**Background**

Concrete repair contractors must roughen old walls before new mortar will bond. On tall walls of dams, piers and tanks this is done by hand from scaffolding, with dust and spent abrasive falling on everyone below. They need a shot-blasting machine that travels over a vertical concrete wall and reuses its own shot. The maker expects to build 10 a year.

**Goals**

- Blast a strip 300 mm wide in each pass, travelling at up to 5 m/min.
- Cover a field at least 1.3 m wide and 8.5 m high from one set-up.
- Carry a 10 kg charge of 1.2 mm stainless shot and reuse it without stopping.
- Keep dust and shot inside the machine on walls up to 5 mm out of plane beneath it.
- Let a fitter change the wearing parts on site with hand tools.

**Constraints**

- Total mass 165 kg; heaviest single item 120 kg.
- Nothing may stand more than 600 mm off the wall, because scaffolding is often left in place.
- The contractor's truck supplies 200 V three-phase power, compressed air at 0.5 MPa, and a dust collector that draws 7 kPa below atmosphere through a 75 mm hose. Motors may total 5,960 W.
- The machine may be anchored to the concrete that it treats.
- Loss of suction, air or power must neither drop the machine nor leave shot flowing. It must not throw shot when it is off the wall.
- Outdoor work in abrasive dust, in full shifts.
- The maker is a small builder of site machinery. It has machining, sheet-metal, tube and welding shops and a paint booth, and regular suppliers of castings, forgings, extrusions, plastic and rubber mouldings, printed parts, springs, heat treatment, plating and drives.

## Design

## What the wall and the truck allow

7 kPa over a seal 538 mm square inside its rim presses the machine on with 0.538² × 7,000 = 2,026 N. The blast head comes to about 139 kg, summed piece by piece. With 10 kg of shot it weighs 149 × 9.81 = 1,460 N.

The worst lifting case is the top of a strip, going up:

- head and shot, 1,460 N
- 9 m of dust hose, 130 N
- seal drag, about 0.7 × (155 N of springs + 470 N of air pressure) = 440 N
- cables, which bring the total to about 2,100 N; the wire leans 12° there, so it pulls 2,100 ÷ cos 12° = 2,150 N

## Four choices that set the layout

| Question | Chosen | Rejected, and why |
|---|---|---|
| What carries the head? | Wire from a winch on an anchored guide | Driven wheels held on by suction: at a friction of 0.5 they grip with 1,013 N against 1,460 N of weight, and with nothing once suction is lost |
| Which way does the wheel throw? | 35° upward | Level: the rebound returns into the stream. Thrown upward, the shot strikes at height 606 and needs only another 106 mm to enter the duct above |
| How does shot return? | By its own rebound; air lifts only the spill | All by air: the wheel uses 1.1 kg/s, while the 38 mm return hose carries an estimated 0.24 kg/s |
| How does the seal meet the wall? | A sprung frame, 6 mm back and 8 mm out | Lips fixed to the hood: the rollers set the hood's distance, so a 5 mm step under the whole seal opens the joint |

The motor hangs below the wheel and leans toward the wall, under the hood. This keeps the head shallow, but leaves only about 20 mm between fan cowl and wall.

## Throwing 1.1 kg of shot a second

A 5.5 kW motor turns a 200 mm wheel directly at 5,400 rpm. Blade tips at 99.5 mm radius run at 56 m/s. The shot takes 1.1 × 56.3² = 3.5 kW, or 6.2 N m of the 9.7 N m rated.

Each 0.24 kg blade pulls outward with 0.24 × 0.072 × 565² = 5.5 kN. A tenon carries it at about 31 MPa in shear, so the two M6 screws only resist tipping. A fixed cage with a 30 mm window aims the stream. Turning it 25° either way centres the strip.

Above the wheel is a butterfly valve. A sliding gate would trap grains in its guides. Here the steel disc stays 3 mm off the bore and a rubber rim closes the gap. Air opens it with at least 96 N × 25 mm = 2.4 N m; a spring shuts it with 1.5 N m.

## Getting the shot back

Shields and a rebound plate frame the strip and turn shot into a 302 mm wide mouth. In the separator a deflector stops it, and it falls through the draught into the hopper. Dust leaves over a baffle, through a slot about 20 mm high beneath the top bar.

About a tenth drops at the wall. It runs down a chute, a sump and a hose, nowhere flatter than 30°, into a catch box. Air drawn through a nozzle blows it up the return hose. Brushes reach 10 mm past the rollers' plane, so they follow the seal's whole float.

## Lifting, and moving to the next strip

| Axis | Needed | Given |
|---|---|---|
| Lift | 2,150 N, 5 m/min | 173 N m ÷ 78 mm = 2,218 N, 5.96 m/min |
| Traverse | about 100 N of lip drag and rolling | 490 N at an 18 mm pinion radius |

The drum shaft has a 25 mm gearbox seat. On the 21 mm circle left by its keyseat, 173 N m gives 95 MPa in shear. The guide is 80 × 80 × 2 tube, 1,660 mm long. Near the top the wire hangs 76 mm off the trolley's middle, so one axle takes about 1,850 of the 2,430 N. With that axle at mid-span the guide sees about 75 MPa at the driver hole in its lower face. Shaft and guide yield at about 200 MPa in shear and 235 MPa; fatigue at keyseat and hole is still to be worked out.

The wire leaves the drum 85 mm nearer to the wall than the lifting eye, so it presses the head on: about 340 N at the top, but only 12 N at the foot. Suction must therefore take hold at the top and stay on for the whole strip. If power fails, a spring-applied brake must hold 1,660 N ÷ cos 12° × 78 mm = 132 N m at the drum; its torque is still to be specified.

## Pieces for ten machines a year

At this volume press dies don't pay. Most pieces are flat blanks with few folds, located by their neighbours and welded.

| Pieces | Material | Process |
|---|---|---|
| Hood, casing, separator, rails, box | Mild steel S235 | Laser and fold, or sawn tube; weld, paint |
| Guide, guard | Mild steel S235 | Sawn, bent or notched tube, welded |
| Liners, shields, wheel disc, casing cover | Wear steel 450 HB | Laser; low-hydrogen welds |
| Blades | Tool steel O1 | Laser, tap, harden to 56 HRC |
| Feed rotor, cage | 16MnCr5 | Turn, mill, case-harden to 60 HRC |
| Wheel hub, trolley wheels and axles | C45 | Turn |
| Drum shaft; wall brackets | S355 | Turn and mill; laser and fold |
| Winch plates; trolley cheeks | Aluminium 6061; 5052 | Laser, bore or ream, tap |
| Skirt, lips | Natural rubber | Mitred profile, cut sheet |
| Seal corners | Natural rubber | Pressed in a two-part mould |
| Valve spindle and disc; bushes | Stainless 304; phosphor bronze | Turn, laser |

The seal corners need a mould, because their double curve can't be cut from sheet.

Bought in: motors and gearboxes, air cylinder, encoders, switches, load pin, wire, rollers, brushes, hoses and connectors.

## Cables and hoses beside a moving head

Power and signals reach the head through one 23 mm cable and a metal plug under the junction box. An 18 mm cable goes on to the motor. The dust hose hangs at the rear.

The hoist's own lead hangs from an arm 525 mm left of the trolley's middle. On that side the head reaches about 305 mm from the wire, which strays at most 50 mm that way, so it passes clear.

The valve and wheel are enabled only while a vacuum switch and a switch that senses the seal's position both agree that the head is on the wall.

## Assembly, and blades changed on site

1. Weld and paint hood, casing, separator and guard.
2. Line the hood; fit seal, upper rollers and shield insert.
3. Build motor, wheel and cage into the casing. It travels apart, since the whole head weighs 139 kg, and is bolted on at the site with lifting gear; steps 4 to 6 follow there.
4. Lower the separator with its valve onto the feed spout. A foam ring and a shimmed stay absorb the weldments' errors.
5. Fit lid, junction box, guard, rails, lower rollers and catch box, then the hoses.
6. Anchor the guide, build trolley and winch on it, and pin on the head.

For new blades the separator stays in place. The valve comes off by one pin and two screws, followed by spout, cage, cover, feed rotor and wheel disc. The liners are bolted from behind. Those on the wheel casing's floor and top would be 355 mm wide in one piece, too much for the 302 mm mouth. Each is therefore in two halves, 177 mm wide, and with the wheel disc and the shield insert out a full set passes the mouth while the casing stays on. The halves meet at a 0.5 mm seam, too narrow for the shot.

The chute linings are glued, so they are supplied ready glued in a spare shield insert, which four nuts hold.

## Check against the brief

| Target | Verdict |
|---|---|
| 300 mm strip | To be tested; the cage allows correction |
| 5 m/min | Geared for 5.96 m/min, with only 3% force in reserve over an estimated seal drag, and the rollers' drag not counted; gear the winch down toward 5 m/min, for up to 19% more; to be tested with the new lips |
| Field 1.3 × 8.5 m | Met: 1,200 mm traverse − 125 mm that the wire wanders along the drum + 300 mm strip = about 1.37 m, by 9.45 m |
| 10 kg charge, reused | Hopper holds it, with about 7.5 litres for 2.2 of shot; return rate to be tested |
| Tight on 5 mm unevenness | Float takes up a step of 5 mm under the whole seal, but 5 mm out the wall switch's gap is 7 + 5 = 12 mm, past its 10 mm range, and blasting stops; missed for hollows under one lip, since the frame is rigid and bridges them; leakage is to be tested |
| Wearing parts by hand tools | Met for blades, cage, liners and shields, and for chute linings by the spare insert; missed for lips, which are glued |
| 165 kg total, 120 kg heaviest | Total missed: about 188 kg. Heaviest item met: the casing travels apart with its motor, 38 + 27 = 65 kg, which leaves 139 − 65 = 74 kg of the head |
| 600 mm off the wall | Met, about 541 mm at the hose's lanyard, with the rollers 8 mm off the wall |
| 200 V, 5,960 W | Met: 5,500 + 400 + 60 W |
| 7 kPa, 75 mm hose; 0.5 MPa air | Connections met; draught to be tested |
| Safe on lost suction, air or power | Spring brake, spring-shut valve and interlocks are drawn; not shown until the brake's torque is set; stopping to be tested |
| No shot off the wall | Interlocked, but up to 1.1 kg/s × 0.3 s = 0.33 kg still flows while the valve shuts; the vacuum switch must be set to trip early enough; to be tested |
| Outdoors in dust, full shifts | Not shown: rollers are sealed and the wheel hub is purged, but motors, encoders and trolley bearings need a stated sealing grade, and blades and liners a life test |

The extra mass is the price of lining the blast path and of a full shot return. Holding the head if its wire breaks is missed: there is a single wire and no safety line. The other weak spot is suction that can't be regained low on the wall: the head must first be hoisted to the top.

To be done next. None of this is in the model that follows yet, and all of it holds up its release:

1. Hang a fall arrester for the 149 kg head from the trolley, with its own line and eye. Work out trolley, guide and anchors for its catch, and pull-test the anchors in the old concrete.
2. Make the lips soft flaps, turned outward so that the air presses them into a 5 mm hollow, and bolted to the frame without glue. Test their drag against the winch's spare 70 N. Change the wall switch for one that opens between 12 and 15 mm.
3. Ask the buyer whether 188 kg in all, plus the arrester, will do, and hoisting to the top after lost suction.
4. Gear the winch down, and specify its brake's torque and the sealing grades of motors, encoders and trolley bearings. Work out the fatigue of drum shaft and guide.

design.py (build123d, millimetres) builds the pieces and their assembly, and ends with product, the parts list, where each made piece names the folder of its shop programs. Its other words: bodies: what moves as one, the first standing still; joins: how the copies of a body hold; joints: a tree, each at 0 in the pose drawn; stops: copies that meet at the end of a range; loops: pins that close a linkage; couples: gears, screws, belts and cables; springs: their two ends; cables: drawn only; order: each copy with the way it comes from, and how far; show: about six seconds of the product at work; stands: false if it is held, hung or bolted down; mounted: what a wall, door or bench holds; slings: cloth or cord fast to two bodies; part_of: the larger machine; carries: the load of its use; yearly: how many are made in a year; spec: the ratings, loads, sizes and flows of such a product; drives: what moves each axis; tools: tool points with their payload; unit: two parts of one bought reducer or screw. Part 1 of 6:

FILE: design.py
"""Wall-travelling recirculating shot-blast robot: the blast head, and the hoist that carries it along its guide."""

from functools import cache
from math import acos, asin, atan2, cos, degrees, hypot, pi, radians, sin, sqrt, tan

from build123d import *


# The wall is the plane y = 0. The head's heights count from the underside of its guard.
HEAD_Z = 294
CLEAR = {4: 4.5, 5: 5.5, 6: 6.6, 8: 9, 10: 11, 12: 13.5}
NUT_SEAT = {6: 8, 8: 10.5, 10: 12.5}  # holes for the collars of DIN 929 weld nuts
RUBBER, SQUEEZE, PRESS = 3, 0.5, 0.02

# Wall seal. Depths count out from the wall.
SEAL_Z = 564
RIM, RIM_T, RIM_NEAR, RIM_LEG, RIM_LENGTH = 272, 3, 12, 26, 456
SKIRT_AT, SKIRT_HALF = 65, RIM
RIM_BACK, SKIRT_BACK = SKIRT_AT + SQUEEZE, SKIRT_AT + RUBBER
SEGMENT_T, SEGMENT_IN, SEGMENT_PITCH, SEGMENT_GAP = 4, 229, 166, 6
SEGMENT_STUD_AT, SEGMENT_STUD_SPAN, END_STUD, SKIRT_SLEEVE = 255, 100, 200, 8
SEGMENT_STUDS = [s * y for s in (-1, 1) for y in ((SEGMENT_PITCH - SEGMENT_STUD_SPAN) / 2, (SEGMENT_PITCH + SEGMENT_STUD_SPAN) / 2, END_STUD)]
SEGMENT_BACK = SKIRT_BACK + SEGMENT_T
FOLD_AT, FOLD_W, FOLD_H, FOLD_T, FOLD_R, FOLD_DRAFT = 236, 19, 20, 2, 7, 4
SEAL_TRAVEL = [-6, 8]  # back from the rollers' plane, and on past it
SEAL_PINS = [(s * x, z) for x, z in ((SEGMENT_PITCH / 2, 250), (190, -250)) for s in (-1, 1)]
SEAL_PIN_D, SEAL_PIN_HOLE, SEAL_COLLAR, SEAL_PIN_TAP, SEAL_EAR = 12, 13, 16, 14, 14
SPRING_D, SPRING_WIRE, SPRING_COILS, SPRING_FREE = 20, 1.6, 5, 44
LIP_T, LIP_SQUEEZED, LIP_DEPTH, LIP_BOLT_DEPTH, LIP_BAR, LIP_BAR_T, LIP_BAR_LENGTH = 5, 4.2, 40, 26, 20, 4, 518
LIP_BOLTS = [-SEGMENT_PITCH, 0, SEGMENT_PITCH]
HOOK_AT, FORK_AT, HOOK_DEPTH, HOOK_T, HOOK_REACH = 114, 183, 42, 5, 29
WALL_SWITCH_AT, WALL_SWITCH_D, WALL_SWITCH_GAP, WALL_SWITCH_LENGTH = (120, -250), 18, 7, 60
BOOT_LEG, BOOT_COVER = 50, 34
BOOT_FLARE = [(0, 22), (18, 9), (42, 2), (SEGMENT_BACK, 0)]

# Hood
FRAME, FRAME_W, FRAME_H, FRAME_WALL, FRAME_R = 226, 20, 30, 2, 4
PLATE, BACK_T, SIDE_CLAMP_T = 6, 4, 10
BACK = SKIRT_BACK + FRAME_H + BACK_T
BACK_FACE = BACK - BACK_T
SPRING_FITTED = BACK_FACE - SEGMENT_BACK
FRAME_MID = FRAME - FRAME_W / 2
SIDE_BOLTS, PLUG_WELD = [-146, 26, 115], 71
END_BOLTS = [-150, 0, 150]
CHAMBER, CHAMBER_T = 198, 3
CHAMBER_OUT = CHAMBER + PLATE
ROLLER_LUG_T, MOUTH, MOUTH_Z, MOUTH_R = 12, 151, (479, 770), 2
ROLLER_LUG_X = FRAME - FRAME_W - ROLLER_LUG_T
ROLLER_WINDOW, ROLLER_CAP_LAP = (35, 44), 3
HOOD_TOP, HOOD_BOTTOM = SEAL_Z + FRAME, SEAL_Z - FRAME
DUCT_Y, DUCT_SILL, NOTCH = -190, 652, 230
THROAT_ROOF, THROAT_FLOOR = 36, -42  # they stand back from the stream, above and below the wheel's plane
DUCT_FLANGE_HALF, DUCT_FLANGE_Z, DUCT_BOLT_X, DUCT_BOLT_Z, SOCKET_HOLE = 232, (644, 812), 220, (656, 797), 23
DUCT_HALF, DUCT_Z, GABLE_HALF, GABLE_TOP = 185, (712, 783), 150, 846
# The eye stands over the centre of mass of the filled head, so that it hangs upright at the foot of the wall
EYE_Y, EYE_Z, EYE_R, EYE_HOLE, EYE_T, LUG_HEADROOM = -234, 843, 20, 12, 10, 9
HOOD_LINER_T, HOOD_LINER_SCREWS = 4, [(-160, 748), (-166, 660)]
ROOF_LINER, ROOF_LINER_T, ROOF_LINER_BOLT, CROOK_LINER_AT = (296, 76), 4, 110, 195
SHEET = 2
SHROUD_T, SHROUD = 1.5, [(-335, 298), (-309, 284), (-235, 270), (-150, 262)]

# Spill return and air inlet
STRIP, SHIELD_T, SHIELD_GAP, SHIELD_LUG, SHIELD_STUD_X, SHIELD_STUD_Z = 150, 4, 0.5, 12, 172, (505, 625)
SHIELD_OUT, SHIELD_REAR = STRIP + SHIELD_T, SHIELD_GAP - BACK_FACE
SHIELD_STUDS = [(s * SHIELD_STUD_X, z) for s in (-1, 1) for z in SHIELD_STUD_Z]
REBOUND_SLOPE, REBOUND_LENGTH = 42, 120
CHUTE_Z, CHUTE_HALF, CHUTE_SLOPE = 376, SHIELD_OUT - 1, 30
# The brushes are drawn free. The wall bends their tips back by 10 mm, so they still lie on it when the seal stands 8 mm out.
BRUSH_T, BRISTLE_T, BRUSH_BACK, BRUSH_ROOT, BRUSH_TIP, SIDE_BRUSH_Z = 4, 3, 16, -25, SEAL_TRAVEL[1] + 2, (496, 704)
BRUSH_STUD_Y, SIDE_BRUSH_STUDS, CHUTE_BRUSH_STUDS, TOP_BRUSH_STUDS, TOP_BRUSH_STUD_UP = BRUSH_ROOT - BRUSH_BACK / 2, (545, 655), (35, 125), (-90, 90), 12
GUTTER_AT, SWEEP_AT, GUTTER_DEPTH, GUTTER_D, GUTTER_WALL, GUTTER_SPIGOT, GUTTER_HOSE_D, SWEEP_THREAD, JET_D = 209, -213, 50, 16, 1.5, 40, 22, 12, 8
GUTTER_BORE, GUTTER_BLOCK, GUTTER_BLOCK_Z, GUTTER_SKEW, GUTTER_INLET, GUTTER_BEND = GUTTER_D - 2 * GUTTER_WALL, 18, (-15, 10), 15, (62, 432), 45
SUMP_W, SUMP_D, SUMP_R, SUMP_ENDS, SUMP_PORT, SUMP_PORT_Z, SUMP_FLOOR, SUMP_DROP = 40, 30, 3, (-22, 150), 32, 395, (48, 34), 4
DRAIN_D, DRAIN_SPIGOT, DRAIN_SLOPE, DRAIN_BEND, DRAIN_KNEE = 32, 22, 35, 45, (-170, -232, 181)
SLANT_LENGTH, SLANT_FREE, SLANT_DROP = 40, 17, 2
NOZZLE_D, NOZZLE_X, PICK_UP_X, EJECTOR_Z = 24, (-141, -100), (-68, 104), -8
RETURN_D, RETURN_HOSE_D, RETURN_BEND, RETURN_AT, RETURN_PATH = 38, 45, 80, (-238, 745), [(240, -285, 115), (266, -226, 215), (260, -204, 400)]
SHUTTER_AT, SHUTTER_D, SHUTTER_PORT, SHUTTER_PORTS = (150, 400), 70, 22, [(-21, 0), (21, 0)]

# Wheel casing. Its frame has x across, y toward the wall along the throw, z along the motor's axis.
TILT, WHEEL_Y, WHEEL_Z = 35, -306, 392
CASE_REAR, CASE_JOINT, CASE_HALF, CASE_FLARE, CASE_WALL, CASE_IN = -118, 150, 137, 10, 4, 30
CASE_FRONT = CASE_JOINT - PLATE
CASE_WIDE = CASE_HALF + (CASE_FRONT - CASE_REAR) * tan(radians(CASE_FLARE))
FLOOR_T, TOP_T = 8, 6
FLOOR_AT, COVER_AT = -CASE_IN - FLOOR_T, CASE_IN + TOP_T
THROAT_HALF, THROAT_FLANGE, THROAT_BOLTS = 178, (-58, 66), [(s * 213, n) for s in (-1, 1) for n in (-36, 48)]
EAR_X, EAR_FRONT, STAY_BOLT, STAY_HOLE, STAY_SHIM = 186, -48, (156, -88), 11, 2
COVER_HALF, COVER_FRONT, COVER_BOLTS = 130, 108, [(x, y) for x in (-112, 112) for y in (-72, 88)]
STUD, STUD_X, STUD_Z, STUD_LENGTH = 16, 118, 4, 40
FACE_LINER_T, FACE_LINER_PLAY, FACE_LINER_SEAM, FACE_LINER_BOLTS = 3, 1.5, 0.5, [(s * 146, y) for s in (-1, 1) for y in (50, 100)]
LINER_T, LINER_H, REAR_LINER, SIDE_LINER = 8, 2 * (CASE_IN - FACE_LINER_T) - 0.5, 260, (11, 264)
REAR_LINER_BOLT, SIDE_LINER_BOLTS = 85, (48, 168)
APRON_T = 2

# Motor: IEC face FT165 (200 outside, 130 spigot, four M10) with a 28 x 60 shaft and an 8 x 7 key
FACE_D, FACE_SPIGOT, FACE_PCD, SHAFT_D, SHAFT_LENGTH, KEY_W, KEY_H, KEY_SEAT = 200, 130, 165, 28, 60, 8, 7, 4
MOTOR_AT, MOTOR_LENGTH, MOTOR_CORE, FIN_R, FINS, COWL_AT, COWL_R = -72, 300, 95, 116, 40, 215, 112
MOTOR_FOOT, MOTOR_FOOT_AT, MOTOR_FOOT_X = 122, 204, 60
TERMINAL_AT, TERMINAL_OUT = 168, 142
FACE_HOLES = [(FACE_PCD / 2 * cos(radians(a)), FACE_PCD / 2 * sin(radians(a))) for a in range(45, 360, 90)]

# Blast wheel, feed rotor and cage
WHEEL_D, DISC_T, DISC_AT, BLADES = 200, 10, -27, 6
WHEEL_ROOM = WHEEL_D + 6
HUB_D, HUB_FLANGE, HUB_FLANGE_T, HUB_TOP, HUB_SCREW_R, DOWEL_R = 50, 91, 8, -11, 34, 19.5
HUB_SCREWS = [(HUB_SCREW_R * cos(radians(a)), HUB_SCREW_R * sin(radians(a))) for a in range(45, 360, 90)]
BLADE_IN, BLADE_H, BLADE_T, TENON, TENON_H, BLADE_SCREWS = 45, 44, 12, (64, 80), 8, (54, 90)
PILOT_D, PURGE_GAP = 92, 0.5
ROTOR_D, FEED_D, ROTOR_Z, ROTOR_FLOOR, ROTOR_SLOT = 62, 44, (-15, 29), 0, 12
CAGE_D, CAGE_BORE, CAGE_FOOT, CAGE_ROOF, CAGE_FLANGE, CAGE_FLAT, CAGE_SCREW, CAGE_AIM = 82, 68, -14, 32, 124, 50, 51, 25
WINDOW_W, WINDOW_TOP, WINDOW_AT, ROOT_R = 30, 24, -33, 1
CAGE_AT = COVER_AT + PLATE
SPOUT_FLANGE_W, SPOUT_FLANGE_T, SPOUT_D, SPOUT_WALL, SPOUT_COLLAR, SPOUT_COLLAR_T, SPOUT_SEAL, SPOUT_SQUEEZE = 64, 4, 48, 3, 52, 5, 6, 1.7
SPOUT_AT = CAGE_AT + PLATE


def on_case(along, up):
    """The head's y and z of a point in the casing's frame."""
    c, s = cos(radians(TILT)), sin(radians(TILT))
    return (WHEEL_Y + along * c - up * s, WHEEL_Z + along * s + up * c)


def case_along(y, up):
    """How far along the casing its plane at that height meets the upright plane y."""
    return (y - WHEEL_Y + up * sin(radians(TILT))) / cos(radians(TILT))


THROW, UP = Vector(0, cos(radians(TILT)), sin(radians(TILT))), Vector(0, -sin(radians(TILT)), cos(radians(TILT)))
FEED_Y, FEED_Z = on_case(0, SPOUT_AT + SPOUT_FLANGE_T)

# Shot valve and its air cylinder
VALVE_W, VALVE_H, VALVE_Z = 60, 44, 487
SPOUT_TOP = VALVE_Z - VALVE_H / 2 - SPOUT_SEAL + SPOUT_SQUEEZE - SPOUT_COLLAR_T
VALVE_BORE, VALVE_SCREW, VALVE_HEAD, VALVE_COUNTERBORE, SPINDLE_D, SPINDLE_PLAY, BUSH_D, BUSH_FLANGE = 42, 22, 11, 7, 12, 0.1, 16, 2
VALVE_SCREWS = [(x, -VALVE_SCREW) for x in (-VALVE_SCREW, VALVE_SCREW)]  # both at the rear, where a key has room under them
FLAP_D, FLAP_T, FLAP_SEAL_D, FLAP_SQUEEZE, FLAP_SCREW, SPINDLE_FLAT = VALVE_BORE - 6, 2, VALVE_BORE + 0.4, 0.3, 10, 4.5
SENSOR_NOSE, SENSOR_NOSE_Z, SENSOR_SCREW = 12, 11, (13, -11)
STROKE, LEVER_T, LEVER_OUT, PIN_D, PIVOT_X, CYLINDER_D = 50, 8, 57, 8, 205, 32
CYLINDER_Y, CYLINDER_Z = FEED_Y - LEVER_OUT, VALVE_Z - STROKE / 2
NOSE, BARREL_END, CYLINDER_PORTS, CLEVIS = 138, 120, (22, 110), 32
STROKE_COLLAR = (24, 10, 9)
REEDS, REED_LEAD, REED_TIE = (100, 50), 3, 18
STAY_T, STAY_Y = 4, CYLINDER_Y + 22
OUTLET_Z, OUTLET_HALF = VALVE_Z + VALVE_H / 2, 42
SHELF_Z = OUTLET_Z + PLATE

# Separator, hopper and dust funnel
SEPARATOR, SEPARATOR_REAR, SHOULDER_Z, ROOF_Z, ROOF_T, SEPARATOR_FLANGE_T = 192, -520, 697, 793, 5, 4
SEPARATOR_OUT = SEPARATOR + SHEET
DUCT_JOINT = DUCT_Y - PLATE - RUBBER + SQUEEZE
SEPARATOR_FRONT = DUCT_JOINT - SEPARATOR_FLANGE_T
HOPPER_FRONT, HOPPER_REAR, HOPPER_NECK = SEPARATOR_FRONT - SHEET, -478, 25
FUNNEL_HALF, FUNNEL_Z, FUNNEL_T = 46, 620, 4
BAFFLE_TOP, SIEVE_Z, SIEVE_T, HATCH_HALF, HATCH_Y = 758, 620, 1.5, 174, (-284, -470)
SIEVE_SLOT, SIEVE_PITCH, SIEVE_GRID, SIEVE_LEDGE = (4, 46), (9, 54), (23, 3), (14, 120)
SIEVE_HANDLE, SIEVE_HANDLE_T = (96, 56, 8), 3
LID_HALF, LID_Y, LID_T, HUMP_TOP, HUMP_HALF, HUMP_LEAN = 208, (-268, -481), 3, (826, 850), 180, 18
LID_AT = ROOF_Z + ROOF_T + RUBBER - SQUEEZE
LID_SCREWS = [(x, y) for x in (-200, 200) for y in (-300, -430)]  # off centre, so that the lid fits one way only
DEFLECTOR_Y, DEFLECTOR_T, TAP_AT = -385, 3, (-410, 735)
SEPARATOR_LINER_Y, HUMP_LINER_Y, DEFLECTOR_LINER_Z = -243, -340, 790
BAR, BAR_R, BAR_Z, BAR_X, EXTENSION, EXTENSION_X = 38, 3, 778, (-268, 218), 32, (170, 480)
BAR_Y = SEPARATOR_REAR + BAR / 2

# Dust hose: 75 nominal on a 76 tube
HOSE_Y, HOSE_TOP, SPIGOT_D, SPIGOT_WALL, SPIGOT_LENGTH = -477, 615, 76, 3, 80
HOSE_ROOT, HOSE_D, HOSE_PITCH, HOSE_STRAIGHT, HOSE_ARCS = 82, 89, 11, 90, [(400, 3), (6400, 6.7)]
HOSE_CLAMPS = (HOSE_TOP - 4.5 * HOSE_PITCH, HOSE_TOP - 5.5 * HOSE_PITCH)

# Junction box, connector and instruments
BOX, BOX_WALL, BOX_X, BOX_Z, BOX_Y, BOX_FRAME_T, BOX_SCREW = 100, 3, -203, 547, (-381, -447), 5, 41
BOX_SCREWS = [(x, y) for x in (-BOX_SCREW, BOX_SCREW) for y in (-BOX_SCREW, BOX_SCREW)]
BOX_LID_AT = BOX_Y[1] - BOX_FRAME_T - RUBBER + SQUEEZE
SOCKET_X, SOCKET_Y, SOCKET_THREAD = -208, sum(BOX_Y) / 2, 40
POWER_GLAND, SIGNAL_GLANDS, EARTH_STUD, BLOCK_Z, BLOCK_STUD = (-20, -16), [(28, -30), (7, -35)], (26, -4), 26, 36
BLOCK_STUDS = [(-BLOCK_STUD, BLOCK_Z), (BLOCK_STUD, BLOCK_Z)]
POWER_WAY, POWER_WAYS, SIGNAL_WAY, SIGNAL_WAYS = 12, (-23, -11, 1), 3.5, (10.5, 14, 17.5, 21, 24.5, 28)
STOP_AT, STOP_BOX, STOP_BOX_H, STOP_EAR_T, STOP_STUDS = (-320, 745), 64, 50, 3, [(-39, 0), (39, 0)]
ARM_T, ARM_X, ARM_Y, ARM_TOP, ARM_BOLT_Y, ARM_BOLT_Z, BRACKET_T, BRACKET_FOOT = 8, BOX_X - BOX / 2, (-380, -414), 775, -391, (712, 757), 4, -466
GAUGE_X, GAUGE_Y, GAUGE_Z, GAUGE_D, GAUGE_LUG_Y = 140, -455, 560, 62, -415
SWITCH_X, SWITCH_Y, SWITCH_Z, SWITCH_D, SWITCH_LENGTH, SWITCH_SCREWS = 225, -490, 587, 104, 180, (-400, -440)
SENSOR_BOX_X, SENSOR_BOX_Y, SENSOR_BOX_Z, SENSOR_BOX = -92, -386, 432, (52, 32, 68)
SENSOR_BOX_SCREWS = (-20, 20)
CLAMP_Y, CLAMP_H, TUBE_PITCH = -398, 11, 8
CLAMP_Z = SENSOR_BOX_Z + SENSOR_BOX[2] / 2 + CLAMP_H
CAP_AT, CAP_D, CAP_H = (-270, -426, 160), 64, 30
LASHING_AT = (-187, -424, 146)
TWINE_Y, TWINE_KNOT, TWINE_TAILS = -366, (-15, 0, 0), [(-22, 12, 4), (-14, 18, -2), (-16, -4, 10)]
CABLE_END, TUBE_ENDS = (-148, -455, -280), [(-228, -448, -245), (-206, -448, -245)]
TUBE_UNIONS, UNION_LENGTH = [(-252, -438, 252), (-226, -438, 240)], 24
LANYARD_D, LANYARD_LOOPS, LANYARD_CLIPS = 3, (-214, 228), [(-128, 715), (168, 725)]
LOOP_TAILS, CLIP_TAILS, NECK_TAIL = [[(-196, 789), (-165, 795), (-140, 784), (-116, 783)], [(217, 785), (215, 755)]], [(-168, 689), (130, 723)], [(33, 532), (60, 511)]

# Rails, rollers and guard
TAB_T, RAIL_T = 6, 8
RAIL_X = CHAMBER_OUT + TAB_T
RAIL_Y, RAIL_NECK, RAIL_Z = (-112, -178), -134, (92, 406, 528)
RAIL_BOLTS, RAIL_WINDOWS = {10: (-128, 358), 8: (-123, 495)}, [(-146, z) for z in (304, 249, 194)]
BRACKET_BOLTS = [(-128, 113), (-160, 155)]
ROLLER_D, ROLLER_W, ROLLER_HUB, ROLLER_Z, ROLLER_BOSS = 100, 30, 34, (120, 715), 32
TUBE, TUBE_WALL, TUBE_BEND = 22, 2, 33
GUARD_X = RAIL_X + TUBE / 2
GUARD_PATH = [(GUARD_X, -401, 0), (202, -392, 182), (GUARD_X, -222, 297), (GUARD_X, -198, 376)]
FOOT_Y, FOOT_Z, LEG_Y, CROSSBAR_Z = -80, TUBE / 2 + 1, -240, 160

# Catch box under the motor
CATCH, CATCH_X, CATCH_Y, CATCH_Z, CATCH_INLET, CATCH_PORT, CATCH_PORT_Z = 60, (-135, 80), -345, 92, (-112, 4), 40, -3
CATCH_PLUG = (-33, -17)
CATCH_FLAP_X, CATCH_FLAP_W, HINGE_D, FLAP_RIVETS, RIVET_D = -76, 104, 10, [(0, 7), (0, -13)], 3
MAGNET, MAGNET_T = (100, 50), 1.5
HINGE_Y, HINGE_Z = CATCH_Y - CATCH / 2 - MAGNET_T - 1, CATCH_Z + CATCH / 2 + HINGE_D / 2 + 1
STRAP_X, STRAP_W, BUCKLE, HANGER_W, HANGER_T = -10, 25, 85, 30, 4

# Guide, trolley and winch. Their frame lies on top of the guide
GUIDE_Y, GUIDE_Z, GUIDE, GUIDE_WALL, GUIDE_LENGTH, GUIDE_CAP, TRAVEL = -145, 1950, 80, 2, 1660, 10, 600
GUIDE_BOLTS, ANCHORS, ANCHOR_OUT, WALL_BRACKET_T, WALL_BRACKET_R = (-20, 20), (-65, 65), 35, 6, 10
STOP_W, STOP_T, DRIVER_HOLE, SLING_EYE, SLING_EYE_Z, BRACKET_WINDOW = 30, 6, 16, 20, 68, 70
MODULE, PINION_TEETH, RACK, RACK_TEETH, RACK_SCREWS = 1.5, 24, 15, 276, (-600, -300, 0, 300, 600)
MESH_PLAY = 0.2
PINION_Z = RACK - MODULE + MODULE * PINION_TEETH / 2 + MESH_PLAY
TROLLEY_HALF, CHEEK, CHEEK_T, CHEEK_FOOT, AXLE_X, TREAD_D, WHEEL_FLANGE = 150, 50, 6, -145, 105, 64, 80
TREAD_Y, AXLE_D, AXLE_COLLAR, AXLE_SHOULDER, AXLE_HALF = (20, 40.5, 46), 15, 20, 25.5, 55
CHEEK_OUT = CHEEK + CHEEK_T
WINCH_IN, WINCH_T, WINCH_TOP, WINCH_BOLT_Z, WINCH_TAP = 98, 16, -GUIDE - 2, (-98, -130), 24
WINCH_OUT = WINCH_IN + WINCH_T
WINCH_BOLTS = [(s * (WINCH_IN + WINCH_T / 2), z) for s in (-1, 1) for z in WINCH_BOLT_Z]
# The drum lies along the wall. Its frame has x upward, y toward the wall, z toward the gearbox.
DRUM_Y, DRUM_Z = -82, -255
WIRE_D, WIRE_PITCH, WIRE_TURNS, WIND_R, GROOVE_FLOOR, GROOVE_ANGLE = 6, 6.5, 22, 78, 3.6, 60
BARREL_D, BARREL_BORE, BARREL_W, DRUM_FLANGE, DRUM_FLANGE_T = 154, 143, 158, 196, 4
WIRE_START, WIRE_END_R, WIRE_STOP, KEYHOLE, KEYHOLE_TURN = BARREL_W / 2 - 4, BARREL_D / 2 + 4.5, 14, 16, -20
STOP_PLATE_T, STOP_PLATE_SCREWS = 3, [(64, -14), (58, -31)]
DRUM_SHAFT, DRUM_SEAT, ENCODER_SEAT, SEAT_FLAT, DRUM_KEY, CAM_STUB = 31, 25, 12, 5, (155, 205), 20
KEEPER_D, KEEPER_AT, SHAFT_HOLE, ENCODER_SCREW = 20, (-108, -21), 42, 34
GEARBOX_AT, GEARBOX_W, GEARBOX_FACE, GEARBOX_PCD, WORM_OFFSET, ENCODER_W, COLLAR = WINCH_OUT + 13, 106, 115, 95, 63, 30, 12
GEARBOX_OUT, CAM_BOX, CAM_BOX_Z, CAM_FOOT_T = GEARBOX_AT + GEARBOX_W, 64, (16, 66), 4
GEARBOX_HOLES = [(GEARBOX_PCD / 2 * cos(radians(a)), GEARBOX_PCD / 2 * sin(radians(a))) for a in range(45, 360, 90)]
TORQUE_AT, TORQUE_BUSH, TORQUE_BUSH_L = (87, 70), 24, 15
# The wire leaves the drum nearer to the wall than the eye, and so leans the head against the wall: with 340 N at the top of the lift, where the suction takes hold.
DRUM_FROM_EYE = (GUIDE_Y + DRUM_Y - EYE_Y, GUIDE_Z + DRUM_Z - EYE_Z)
WIRE_LEAN = degrees(atan2(*DRUM_FROM_EYE) + asin(WIND_R / hypot(*DRUM_FROM_EYE)))
WIRE_FREE = sqrt(hypot(*DRUM_FROM_EYE) ** 2 - WIND_R ** 2)
WIRE_WOUND = WIRE_TURNS + (90 + WIRE_LEAN) / 360
WIRE_EXIT = WIRE_START - WIRE_WOUND * WIRE_PITCH
TRAVERSE_HOLES = [(x, y) for x in (-25, 25) for y in (-25, 25)]
STATION_Z, STATION, STATION_SOCKET = -78, (160, 84, 66), (-102, 10, 40)
COUPLING_D, COUPLING_PITCH, COUPLING_LENGTH, COUPLING_NUT = 44.45, 1.41, 16, 50  # MIL-DTL-5015 shell 28, thread 1 3/4-18
STATION_SCREWS = [(-60, STATION_Z), (60, STATION_Z)]
CABLE_ARM_H, CABLE_ARM_T, CABLE_ARM_X, CABLE_ARM_Z, CABLE_ARM_BOLTS = 25, 10, (-550, -45), -22, (-60, -135, -535)
LEAD_D, GRIP_Z, GRIP_EYE_T, HOIST_PLUG = 18, (-150, -250), 3, 70
LIMITS, TOP_LIMIT, LIMIT_SCREW = [(-130, -10), (130, -10)], (-65, -5), 8
LIFT_RANGE = [-450, 9000]
FERRULE, JAW, JAW_GAP = 110, 7, EYE_T + 1.5

BEARINGS = {6202: (15, 21.4, 35, 11), 6005: (25, 32, 47, 12)}
HEXAGONS = {4: (7, 2.8, 3.2), 5: (8, 3.5, 4.7), 6: (10, 4, 5.2), 8: (13, 5.3, 6.8), 10: (16, 6.4, 8.4), 12: (18, 7.5, 10.8)}
SOCKETS = {4: 3, 5: 4, 6: 5, 8: 6, 10: 8}
LOW = (Align.CENTER, Align.CENTER, Align.MIN)
HIGH = (Align.CENTER, Align.CENTER, Align.MAX)


# Sketch features

def contour(*corners, mode=Mode.ADD):
    """A polygon in the open sketch; a corner's third number is its radius."""
    add(rounded(corners), mode=mode)


def rounded(corners):
    with BuildSketch() as shape:
        Polygon(*[c[:2] for c in corners], align=None)
        for corner in corners:
            if len(corner) > 2:
                fillet(shape.vertices().sort_by_distance(corner[:2])[0], corner[2])
    return shape.sketch


def span(x0, x1, y0, y1, radius=0, mode=Mode.ADD):
    """A rectangle in the open sketch, by its edges."""
    with Locations(((x0 + x1) / 2, (y0 + y1) / 2)):
        if radius:
            RectangleRounded(abs(x1 - x0), abs(y1 - y0), radius, mode=mode)
        else:
            Rectangle(abs(x1 - x0), abs(y1 - y0), mode=mode)


def holes(places, d):
    with Locations(*places):
        Circle(d / 2, mode=Mode.SUBTRACT)


def both_sides(half):
    """An outline from its right half."""
    return [*half, *[(-c[0], *c[1:]) for c in reversed(half)]]


def shifted(places, x, y):
    return [(x + a, y + b) for a, b in places]


def folded(line, thick, radius):
    """The section of a folded sheet: the line is one face, and the metal lies to its left."""
    points = [Vector(p) for p in line]
    ways = [(b - a).normalized() for a, b in zip(points, points[1:])]
    lefts = [Vector(-w.Y, w.X) for w in ways]
    near, far = [tuple(points[0])[:2]], [tuple(points[0] + lefts[0] * thick)[:2]]
    for k, point in enumerate(points[1:-1]):
        to_left = ways[k].cross(ways[k + 1]).Z > 0
        mitre = point + (lefts[k] + lefts[k + 1]) * thick / (1 + lefts[k].dot(lefts[k + 1]))
        near.append((point.X, point.Y, radius + thick * to_left))
        far.append((mitre.X, mitre.Y, radius + thick * (not to_left)))
    return rounded([*near, tuple(points[-1])[:2], tuple(points[-1] + lefts[-1] * thick)[:2], *far[::-1]])


def box_section(w, h, wall, radius):
    with BuildSketch() as section:
        RectangleRounded(w, h, radius)
        RectangleRounded(w - 2 * wall, h - 2 * wall, radius - wall, mode=Mode.SUBTRACT)
    return section.sketch


def turned(*profile):
    """Revolves (diameter, z) corners about z in the open part."""
    revolve(Plane.XZ * rounded([(c[0] / 2, *c[1:]) for c in profile]), Axis.Z)


def aimed(at, way):
    return Location(Plane(origin=at, z_dir=way))


def bore(at, way, d, depth, point=False):
    """A hole in the open part, from a point along a direction; a blind one may end in the drill's point."""
    with Locations(aimed(at, way)):
        Cylinder(d / 2, depth, align=LOW, mode=Mode.SUBTRACT)
    if point:
        core = d * 0.82
        with Locations(aimed(Vector(at) + Vector(way) * depth, way)):
            Cone(core / 2, 0, core * 0.3, align=LOW, mode=Mode.SUBTRACT)


def ring(outside, inside, height):
    with BuildPart() as piece:
        with BuildSketch():
            Circle(outside / 2)
            Circle(inside / 2, mode=Mode.SUBTRACT)
        extrude(amount=height)
    return piece.part


# Wall seal. Each piece is drawn for the right side: x outward, y along the side, z out from the wall.

def frame_holes():
    return [(s * FRAME_MID, y) for s in (-1, 1) for y in SIDE_BOLTS], [(x, s * FRAME_MID) for s in (-1, 1) for x in END_BOLTS]


def skirt_section():
    """An extruded profile, about the middle of its fold. The fold lets the rim follow the wall without stretching the rubber"""
    with BuildSketch() as section:
        span(FRAME - FRAME_W - FOLD_AT, SKIRT_HALF - FOLD_AT, 0, RUBBER)
        for inset, foot, mode in ((0, 0, Mode.ADD), (FOLD_T, RUBBER, Mode.SUBTRACT)):
            crest = inset - FOLD_H
            wide, narrow = (FOLD_W / 2 - inset + z * tan(radians(FOLD_DRAFT)) for z in (foot, crest))
            contour(*both_sides([(wide, foot), (narrow, crest, FOLD_R - inset)]), mode=mode)
    return section.sketch


def skirt_strip(bolts, d):
    """Four are mitred and bonded into a frame."""
    with BuildPart() as strip:
        extrude(Plane.XZ * skirt_section(), SKIRT_HALF, both=True)
        for s in (-1, 1):
            split(bisect_by=Plane((0, s * FOLD_AT, 0), z_dir=(1, -s, 0)))
        with Locations(*[(FRAME_MID - FOLD_AT, y, RUBBER) for y in bolts]):
            Hole(d / 2)
        with Locations(*[(SEGMENT_STUD_AT - FOLD_AT, y, RUBBER) for y in SEGMENT_STUDS]):
            Hole(SKIRT_SLEEVE / 2)
    return strip.part


def make_skirt():
    return skirt_strip(SIDE_BOLTS, CLEAR[10])


def make_left_skirt():
    return skirt_strip([-y for y in SIDE_BOLTS], CLEAR[10])


@cache
def make_end_skirt():
    return skirt_strip(END_BOLTS, CLEAR[6])


SEAL_PIN_COLLAR, SEAL_PIN_LENGTH = SPRING_FITTED + SEAL_TRAVEL[0], SPRING_FITTED + BACK_T + SEAL_TRAVEL[1]
SEAL_PIN_PROFILE = [(0, 0), (SEAL_COLLAR, 0), (SEAL_COLLAR, SEAL_PIN_COLLAR - 0.5), (SEAL_COLLAR - 1, SEAL_PIN_COLLAR), (SEAL_PIN_D, SEAL_PIN_COLLAR),
                    (SEAL_PIN_D, SEAL_PIN_LENGTH - 0.5), (SEAL_PIN_D - 1, SEAL_PIN_LENGTH), (0, SEAL_PIN_LENGTH)]


@cache
def make_seal_pin():
    """Guides the rim in an ear of the back plate; its collar and the washer on its end are the stops."""
    with BuildPart() as pin:
        turned(*SEAL_PIN_PROFILE)
        bore((0, 0, SEAL_PIN_LENGTH), (0, 0, -1), 6, SEAL_PIN_TAP, point=True)
    return pin.part


@cache
def make_seal_spring():
    """The four press the lips on with 155 N, and still with 85 N when the rim stands right out."""
    return ring(SPRING_D, SPRING_D - 2 * SPRING_WIRE, SPRING_FITTED)


def rim_strip(gutter):
    with BuildPart() as strip:
        extrude(Plane.XZ * folded([(0, RIM_NEAR), (0, RIM_BACK), (-RIM_LEG, RIM_BACK)], RIM_T, RIM_T), RIM_LENGTH / 2, both=True)
        for y in LIP_BOLTS:
            bore((0, y, LIP_BOLT_DEPTH), (-1, 0, 0), CLEAR[8], RIM_T)
        for y in SEGMENT_STUDS:
            bore((SEGMENT_STUD_AT - RIM, y, RIM_BACK), (0, 0, -1), CLEAR[5], RIM_T)
        if gutter:
            for y in (SWEEP_AT, GUTTER_AT):
                bore((0, y, GUTTER_DEPTH), (-1, 0, 0), GUTTER_BORE, RIM_T)
    return strip.part


@cache
def make_rim_strip():
    return rim_strip(False)


def make_gutter_strip():
    """The rim's bottom strip. A jet from its left end sweeps what gets past the brushes along the gutter behind the lip, to the ejector under its right end."""
    return rim_strip(True)


@cache
def make_corner_tie():
    """Joins two rim strips into one frame that the vacuum can't fold in, and shuts the corner: it backs the lips, and its rear edge presses into the skirt."""
    leg = RIM - RIM_LENGTH / 2
    with BuildPart() as tie:
        extrude(Plane.XY.offset(RIM_NEAR) * folded([(0, -leg), (0, 0), (-leg, 0)], RIM_T, RIM_T), RIM_BACK - RIM_NEAR)
    return tie.part


@cache
def make_long_segment():
    with BuildPart() as segment:
        with BuildSketch():
            half = (SEGMENT_PITCH - SEGMENT_GAP) / 2
            span(SEGMENT_IN - SEGMENT_STUD_AT, SKIRT_HALF - SEGMENT_STUD_AT, -half, half, 1)
        extrude(amount=SEGMENT_T)
    return segment.part


@cache
def make_end_segment():
    inner, outer, start = SEGMENT_IN - SEGMENT_STUD_AT, SKIRT_HALF - SEGMENT_STUD_AT, SEGMENT_PITCH + SEGMENT_GAP / 2 - END_STUD
    mitre = SEGMENT_STUD_AT - END_STUD - SEGMENT_GAP / 2
    with BuildPart() as segment:
        with BuildSketch():
            contour((inner, start, 1), (outer, start, 1), (outer, outer + mitre, 2), (inner, inner + mitre, 1))
        extrude(amount=SEGMENT_T / 2, both=True)
    return segment.part


@cache
def make_lip():
    """Each one's end is bonded to the next one's face, so that the four are a closed ring."""
    with BuildPart() as lip:
        with BuildSketch():
            span(-LIP_BOLT_DEPTH, LIP_DEPTH - LIP_BOLT_DEPTH, RIM_T + 1 - RIM, RIM - RIM_T - LIP_T)
            holes([(0, y) for y in LIP_BOLTS], CLEAR[8])
        extrude(amount=LIP_T)
    return lip.part


@cache
def make_lip_bar():
    with BuildPart() as bar:
        with BuildSketch():
            RectangleRounded(LIP_BAR, LIP_BAR_LENGTH, 2)
            holes([(0, y) for y in LIP_BOLTS], CLEAR[8])
        extrude(amount=LIP_BAR_T)
    return bar.part


@cache
def make_hook():
    with BuildPart() as hook:
        with BuildSketch():
            contour((0, -4), (HOOK_REACH, -4, 4), (HOOK_REACH, 22, 3), (HOOK_REACH - 8, 22, 3), (HOOK_REACH - 8, 4, 3), (0, 4))
        extrude(amount=HOOK_T / 2, both=True)
    return hook.part


@cache
def make_fork():
    with BuildPart() as fork:
        with BuildSketch():
            contour((0, -18), (HOOK_REACH, -18, 3), (HOOK_REACH, -10, 3), (7, -10, 6), (7, 10, 6), (HOOK_REACH, 10, 3), (HOOK_REACH, 18, 3), (0, 18))
        extrude(amount=HOOK_T / 2, both=True)
    return fork.part


def boot_section(depth, flare, wall, past):
    """The corner's outline at that depth, closed inboard."""
    side, tip, end = wall + flare / 12, flare + wall * 0.75, -BOOT_LEG - past
    with BuildSketch(Plane.XY.offset(depth)) as section:
        with BuildLine():
            Spline((side, -BOOT_LEG), (side + flare * 0.3 + 1, -22), (tip, tip), (-22, side + flare * 0.3 + 1), (-BOOT_LEG, side), tangents=[(0, 1), (-1, 0)])
            Polyline((-BOOT_LEG, side), *[(end, side)] * bool(past), (end, end), *[(side, end)] * bool(past), (side, -BOOT_LEG))
        make_face()
    return section.sketch


def boot_bodies():
    """The corner boot's outer body, and the room that is taken out of it."""
    (near, flare), *middle, (far, _) = BOOT_FLARE
    with BuildPart() as outer:
        loft([boot_section(d, f, RUBBER, 0) for d, f in [(near, flare), *middle, (far + RUBBER, 0)]])
    with BuildPart() as room:
        loft([boot_section(d, f, 0, 5) for d, f in [(near - 0.5, flare), *middle, (far, 0)]])
        with Locations((-BOOT_COVER - 10, -BOOT_COVER - 10, far - 1)):
            Box(20, 20, 2 * RUBBER, align=LOW)
    return outer.part, room.part


@cache
def make_corner_boot():
    outer, room = boot_bodies()
    with BuildPart() as boot:
        add(outer)
        add(room, mode=Mode.SUBTRACT)
    return boot.part


# Hood

def frame_tube(bolts, d):
    with BuildPart() as tube:
        extrude(Plane.XZ * box_section(FRAME_W, FRAME_H, FRAME_WALL, FRAME_R), FRAME, both=True)
        for s in (-1, 1):
            split(bisect_by=Plane((0, s * FRAME_MID, 0), z_dir=(1, -s, 0)))
        for y in bolts:
            bore((0, y, FRAME_H / 2), (0, 0, -1), d, FRAME_H)
    return tube.part


@cache
def make_frame_side():
    return frame_tube(SIDE_BOLTS, CLEAR[10])


@cache
def make_frame_end():
    return frame_tube(END_BOLTS, CLEAR[6])


def clamp_strip(length, thick, bolts, d, lug=None):
    with BuildPart() as strip:
        with BuildSketch():
            RectangleRounded(FRAME_W, length, 2)
            if lug:
                with Locations((-FRAME_W / 2, lug), (FRAME_W / 2, lug)):
                    Rectangle(3, 48, mode=Mode.SUBTRACT)  # clears the roller's lug
            holes([(0, y) for y in bolts], d)
        extrude(amount=thick)
    return strip.part


@cache
def make_side_clamp():
    return clamp_strip(2 * FRAME, SIDE_CLAMP_T, SIDE_BOLTS, 10, lug=ROLLER_Z[1] - SEAL_Z)


@cache
def make_end_clamp():
    return clamp_strip(2 * (FRAME - FRAME_W) - 2, PLATE, END_BOLTS, CLEAR[6])


def make_back_plate():
    sides, ends = frame_holes()
    with BuildPart() as plate:
        with BuildSketch():
            RectangleRounded(2 * FRAME, 2 * FRAME, 3)
            with Locations(*[(x, z - SEAL_EAR * z / abs(z)) for x, z in SEAL_PINS]):
                RectangleRounded(2 * SEAL_EAR, 4 * SEAL_EAR, 8)
            with Locations((WALL_SWITCH_AT[0], WALL_SWITCH_AT[1] + SEAL_EAR)):
                RectangleRounded(2 * SEAL_EAR + 4, 4 * SEAL_EAR + 4, 8)
            holes(SEAL_PINS, SEAL_PIN_HOLE)
            holes([WALL_SWITCH_AT], WALL_SWITCH_D + 0.5)
            span(-MOUTH, MOUTH, MOUTH_Z[0] - SEAL_Z, MOUTH_Z[1] - SEAL_Z, MOUTH_R, Mode.SUBTRACT)
            with Locations(*roller_windows()):
                RectangleRounded(*ROLLER_WINDOW, 2, mode=Mode.SUBTRACT)
            holes(sides, CLEAR[10])
            holes(ends, NUT_SEAT[6])
            holes([(-FRAME_MID, PLUG_WELD), (FRAME_MID, PLUG_WELD)], 7)
            holes([(0, SUMP_PORT_Z - SEAL_Z)], SUMP_PORT)
            holes(shifted([GUTTER_INLET], 0, -SEAL_Z), GUTTER_BORE + 1)
            holes(shifted(SHUTTER_PORTS, SHUTTER_AT[0], SHUTTER_AT[1] - SEAL_Z), SHUTTER_PORT)
        extrude(amount=BACK_T)
    return plate.part


def roller_windows():
    return [(s * (ROLLER_LUG_X - ROLLER_WINDOW[0] / 2), ROLLER_Z[1] - SEAL_Z) for s in (-1, 1)]


@cache
def make_roller_cap():
    """Shuts the window in which an upper roller's tread runs."""
    with BuildPart() as cap:
        with BuildSketch():
            RectangleRounded(*[side + 2 * ROLLER_CAP_LAP for side in ROLLER_WINDOW], 3)
        extrude(amount=CHAMBER_T)
    return cap.part


def make_air_shutter():
    """Sets the draught of the air wash. Its clean air sweeps the upper rollers, and passes inward through the brushes, against the stray shot."""
    with BuildPart() as shutter:
        with BuildSketch():
            Circle(SHUTTER_D / 2)
            span(-6, 6, 0, SHUTTER_D / 2 + 12, 4)
            holes(SHUTTER_PORTS, SHUTTER_PORT)
            holes([(0, 0)], CLEAR[5])
        extrude(amount=SHEET)
    return shutter.part


def chamber_heel():
    return on_case(CASE_JOINT + PLATE, THROAT_FLANGE[0] - 2)


@cache
def make_chamber_side():
    throat, edge, heel = CASE_JOINT + PLATE, THROAT_ROOF + PLATE, chamber_heel()
    with BuildPart() as side:
        with BuildSketch():
            contour((-BACK, HOOD_BOTTOM), (-BACK, HOOD_TOP), (DUCT_Y, HOOD_TOP), (DUCT_Y, DUCT_SILL - 8), (*on_case(NOTCH - 4, edge), 4), on_case(throat, edge), heel,
                (heel[0], HOOD_BOTTOM, 4))
            for d, at in RAIL_BOLTS.items():
                holes([at], NUT_SEAT[d])
            holes(HOOD_LINER_SCREWS, CLEAR[6])
        extrude(amount=PLATE)
    return side.part


def make_side_shroud():
    """Covers the sump and the drain hose."""
    heel = chamber_heel()
    with BuildPart() as shroud:
        with BuildSketch():
            contour(heel, *[(*corner, 6) for corner in SHROUD], (heel[0], HOOD_BOTTOM))
        extrude(amount=SHROUD_T)
    return shroud.part


def liner_bolts(y=0):
    return [(-ROOF_LINER_BOLT, y), (ROOF_LINER_BOLT, y)]


@cache
def make_roof_liner():
    """Lines the throat's roof, the roofs of hood, separator and lid, and the deflector; it is bolted from behind."""
    with BuildPart() as plate:
        with BuildSketch():
            RectangleRounded(*ROOF_LINER, 4)
            holes(liner_bolts(), 5)
        extrude(amount=ROOF_LINER_T)
    return plate.part


def liner_holes(seat, thick):
    """Bolt holes in the open part, for a liner that lies under that seat."""
    for x, y in liner_bolts():
        bore(seat.from_local_coords((x, y, 0)), seat.z_dir, CLEAR[5], thick)


CROOK_SEAT = Plane((0, *on_case(CROOK_LINER_AT, THROAT_ROOF)), x_dir=(1, 0, 0), z_dir=UP)
CHAMBER_SEAT = Plane((0, (DUCT_Y - BACK) / 2, HOOD_TOP - CHAMBER_T), x_dir=(1, 0, 0), z_dir=(0, 0, 1))


def make_chamber_roof():
    with BuildPart() as roof:
        with BuildSketch():
            span(-CHAMBER, CHAMBER, DUCT_Y, -BACK)
            holes(liner_bolts(CHAMBER_SEAT.origin.Y), CLEAR[5])
        extrude(amount=CHAMBER_T)
    return roof.part


def make_chamber_crook():
    """Roof of the throat and floor of the rebound way, in one fold."""
    line = [on_case(CASE_JOINT + PLATE + 0.1, THROAT_ROOF), on_case(NOTCH + 4, THROAT_ROOF), (DUCT_Y + 0.93 * CHAMBER_T, DUCT_SILL + 2)]
    with BuildPart() as crook:
        extrude(Plane.YZ * folded(line, CHAMBER_T, CHAMBER_T), CHAMBER, both=True)
        liner_holes(CROOK_SEAT, CHAMBER_T)
    return crook.part


def make_throat_floor():
    """A bed of shot stays behind its step, and lines it."""
    with BuildPart() as floor:
        with BuildSketch():
            span(-CHAMBER, CHAMBER, CASE_JOINT + PLATE, case_along(-BACK, THROAT_FLOOR - CHAMBER_T))
        extrude(amount=CHAMBER_T)
    return floor.part


@cache
def make_throat_flange():
    """One on the hood and one on the wheel casing; their joint is closed with sealant."""
    with BuildPart() as flange:
        with BuildSketch():
            span(-FRAME, FRAME, *THROAT_FLANGE, 8)
            RectangleRounded(2 * THROAT_HALF, 2 * CASE_IN, 3, mode=Mode.SUBTRACT)
            holes(THROAT_BOLTS, NUT_SEAT[8])
        extrude(amount=PLATE)
    return flange.part


def duct_flange(thick, on_hood=False):
    (low, top), slot = DUCT_FLANGE_Z, EYE_T / 2 + 0.2
    with BuildPart() as flange:
        with BuildSketch():
            contour(*both_sides([(DUCT_FLANGE_HALF, low, 8), (DUCT_FLANGE_HALF, top, 8), *[(GABLE_HALF, top, 40), (slot, GABLE_TOP, 1), (slot, top)] * on_hood]))
            span(-DUCT_HALF, DUCT_HALF, *DUCT_Z, 5, Mode.SUBTRACT)
            holes([(s * DUCT_BOLT_X, z) for s in (-1, 1) for z in DUCT_BOLT_Z], NUT_SEAT[10] if on_hood else CLEAR[10])
            if on_hood:
                holes([(s * FRAME_MID, SEAL_Z + SIDE_BOLTS[-1]) for s in (-1, 1)], SOCKET_HOLE)  # for the driver of the upper side bolts
        extrude(amount=thick)
    return flange.part


def make_duct_flange():
    """Its gable takes the lifting lug, and leads the head's weight into the chamber's sides."""
    return duct_flange(PLATE, on_hood=True)


def make_duct_gasket():
    return duct_flange(RUBBER)


def make_lifting_lug():
    """It leaves room over the separator's flange, so that the valve is lowered onto the spout."""
    top, joint = DUCT_FLANGE_Z[1], DUCT_Y - PLATE
    with BuildPart() as lug:
        with BuildSketch():
            contour((-BACK - 4, HOOD_TOP), (-BACK - 4, HOOD_TOP + 12, 8), (joint, EYE_Z + EYE_R, 40), (EYE_Y, EYE_Z + EYE_R), (EYE_Y, EYE_Z - EYE_R),
                    (joint, top + LUG_HEADROOM, 3), (DUCT_Y, top + 1), (DUCT_Y, HOOD_TOP))
            with Locations((EYE_Y, EYE_Z)):
                Circle(EYE_R)
            holes([(EYE_Y, EYE_Z)], EYE_HOLE)
        extrude(amount=EYE_T / 2, both=True)
    return lug.part


@cache
def make_roller_lug():
    with BuildPart() as lug:
        with BuildSketch():
            contour((ROLLER_D / 2 - BACK_FACE, -25), (16, -16, 12), (16, 16, 12), (ROLLER_D / 2 - BACK_FACE, 25))
            holes([(0, 0)], 10)
        extrude(amount=ROLLER_LUG_T)
    return lug.part


@cache
def make_hood_liner():
    """It is bolted from behind."""
    with BuildPart() as liner:
        with BuildSketch():
            contour((-BACK - 4, 580, 4), (-BACK - 4, 766, 4), (DUCT_Y + 8, 766, 4), (DUCT_Y + 8, 668, 4), (-137, 580, 4))
            holes(HOOD_LINER_SCREWS, 6)
        extrude(amount=HOOD_LINER_T)
    return liner.part


# Blast room. Shields, rebound plate and chute are one wearing insert, held by four nuts outside the blast; brushes close it to the wall all round.
# The rebound plate turns the shot into the hood. The tenth of it that drops at the wall runs down the chute, the sump and the drain hose into the catch box,
# nowhere flatter than 30 degrees. There the air that the vacuum draws in through the nozzle blows it into the pick-up tube,
# and carries up to 0.24 kg/s up the return hose to the separator.

CHUTE_RISE = tan(radians(CHUTE_SLOPE))
PANEL_RISE, LINING_RISE = (thick * sqrt(1 + 2 * CHUTE_RISE ** 2) for thick in (SHEET, RUBBER))
REBOUND_FALL = tan(radians(REBOUND_SLOPE))


def on_chute(x, y, raised):
    return Vector(x, y, CHUTE_Z + raised + CHUTE_RISE * (x + y + BACK_FACE))


def chute_plane(raised=0):
    """The top face of the chute's right half, which falls toward the middle and toward the back plate."""
    return Plane(on_chute(0, -BACK_FACE, raised), x_dir=(1, 0, CHUTE_RISE), z_dir=(-CHUTE_RISE, -CHUTE_RISE, 1))


def in_chute(*points):
    return [tuple(chute_plane().to_local_coords(on_chute(x, y, 0)))[:2] for x, y in points]

def chute_band(half, rear, front):
    return in_chute((0, rear), (half, rear), (half, front), (0, front))


def chute_sheet(half, rear, thick):
    with BuildPart() as sheet:
        with BuildSketch():
            contour(*chute_band(half, rear, BRUSH_ROOT))
        extrude(amount=-thick)
    return sheet.part


@cache
def make_chute_panel():
    return chute_sheet(CHUTE_HALF, SHIELD_REAR, SHEET)


@cache
def make_chute_lining():
    """Its rear edge seals on the back plate."""
    return chute_sheet(STRIP - RUBBER / 2, -BACK_FACE, RUBBER)


def on_rebound_plate(y):
    """A point of its upper face, which passes just under the top of the mouth."""
    return Vector(0, y, MOUTH_Z[1] - SHIELD_GAP - REBOUND_FALL * (y + BACK))


REBOUND_PLANE = Plane(on_rebound_plate(-BACK), x_dir=(1, 0, 0), z_dir=(0, REBOUND_FALL, 1))


def make_rebound_plate():
    with BuildPart() as plate:
        with BuildSketch():
            span(-STRIP, STRIP, 0, REBOUND_LENGTH, 1)
        extrude(amount=-SHIELD_T)
    return plate.part


@cache
def make_side_shield():
    """Bounds the strip, turns the edge of the rebound into the mouth, and keeps it off the upper roller."""
    edges = (SHIELD_REAR, -RIM_NEAR)
    with BuildPart() as shield:
        with BuildSketch():
            contour(*[(y, on_chute(CHUTE_HALF, y, 0).Z, 1) for y in edges], *[(y, on_rebound_plate(y).Z, 1) for y in reversed(edges)])
        extrude(amount=SHIELD_T)
    return shield.part


@cache
def make_shield_lug():
    foot = SHIELD_OUT - SHIELD_STUD_X
    with BuildPart() as lug:
        with BuildSketch():
            contour((foot, -SHIELD_LUG), (SHIELD_LUG, -SHIELD_LUG, 6), (SHIELD_LUG, SHIELD_LUG, 6), (foot, SHIELD_LUG))
            holes([(0, 0)], CLEAR[6])
        extrude(amount=SHIELD_T / 2, both=True)
    return lug.part


def strip_brush(back, bristles, studs):
    """Two outlines, under z = 0."""
    with BuildPart() as brush:
        with BuildSketch():
            contour(*back)
            holes(studs, CLEAR[5])
        extrude(amount=-BRUSH_T)
        with BuildSketch(Plane.XY.offset((BRISTLE_T - BRUSH_T) / 2)):
            contour(*bristles)
        extrude(amount=-BRISTLE_T)
    return brush.part


BRUSH_BANDS = [(BRUSH_ROOT - BRUSH_BACK, BRUSH_ROOT), (BRUSH_ROOT, BRUSH_TIP)]


@cache
def make_side_brush():
    low, top = SIDE_BRUSH_Z
    return strip_brush(*[[(rear, low), (front, low), (front, top), (rear, top)] for rear, front in BRUSH_BANDS], [(BRUSH_STUD_Y, z) for z in SIDE_BRUSH_STUDS])


@cache
def make_chute_brush():
    return strip_brush(*[chute_band(CHUTE_HALF - 1, *band) for band in BRUSH_BANDS], in_chute(*[(x, BRUSH_STUD_Y) for x in CHUTE_BRUSH_STUDS]))


def make_top_brush():
    """Its angled back lies on the rebound plate, and its bristles stand square to the wall."""
    up, head = Vector(0, -1, REBOUND_FALL).normalized(), 6
    with BuildPart() as brush:
        extrude(Plane.YZ * folded([tuple(up * (BRUSH_BACK + 4))[1:], (0, 0), (head, 0)], BRUSH_T, 0.5), SHIELD_OUT, both=True)
        with BuildSketch(Plane.YZ):
            span(head, BRUSH_TIP - BRUSH_ROOT, (BRUSH_T - BRISTLE_T) / 2, (BRUSH_T + BRISTLE_T) / 2)
        extrude(amount=SHIELD_OUT, both=True)
        for x in TOP_BRUSH_STUDS:
            bore(up * TOP_BRUSH_STUD_UP + Vector(x, 0, 0), REBOUND_PLANE.z_dir, CLEAR[5], BRUSH_T)
    return brush.part


def make_sump():
    """Along z from its port, which faces +y."""
    with BuildPart() as sump:
        extrude(Plane.XY.offset(SUMP_ENDS[0]) * box_section(SUMP_W, SUMP_D, SHEET, SUMP_R), SUMP_ENDS[1] - SUMP_ENDS[0])
        bore((0, SUMP_D / 2, 0), (0, -1, 0), SUMP_PORT, 2 * SHEET)
    return sump.part


def tube_cap(w, h, thick, port=0, at=(0, 0)):
    with BuildPart() as cap:
        with BuildSketch():
            RectangleRounded(w, h, 2 * thick)
            if port:
                holes([at], port)
        extrude(amount=thick)
    return cap.part


def make_sump_cap():
    return tube_cap(SUMP_W, SUMP_D, SHEET)


def make_sump_floor():
    return tube_cap(*SUMP_FLOOR, SHEET, port=DRAIN_D - 2 * SHEET)


def make_drain_spigot():
    return ring(DRAIN_D, DRAIN_D - 2 * SHEET, DRAIN_SPIGOT)


def slant_spigot(d, wall):
    with BuildPart() as spigot:
        with BuildSketch(Plane.XY.offset(SLANT_LENGTH)):
            Circle(d / 2)
            Circle(d / 2 - wall, mode=Mode.SUBTRACT)
        extrude(amount=-2 * SLANT_LENGTH)
        split(bisect_by=Plane.XY.rotated((DRAIN_SLOPE, 0, 0)))
    return spigot.part


def make_slant_spigot():
    """Leads the drain hose into the catch box."""
    return slant_spigot(DRAIN_D, SHEET)


def make_return_spigot():
    return slant_spigot(RETURN_D, SHEET)


def make_gutter_inlet():
    return slant_spigot(GUTTER_D, GUTTER_WALL)


def make_gutter_spigot():
    return ring(GUTTER_D, GUTTER_BORE, GUTTER_SPIGOT)
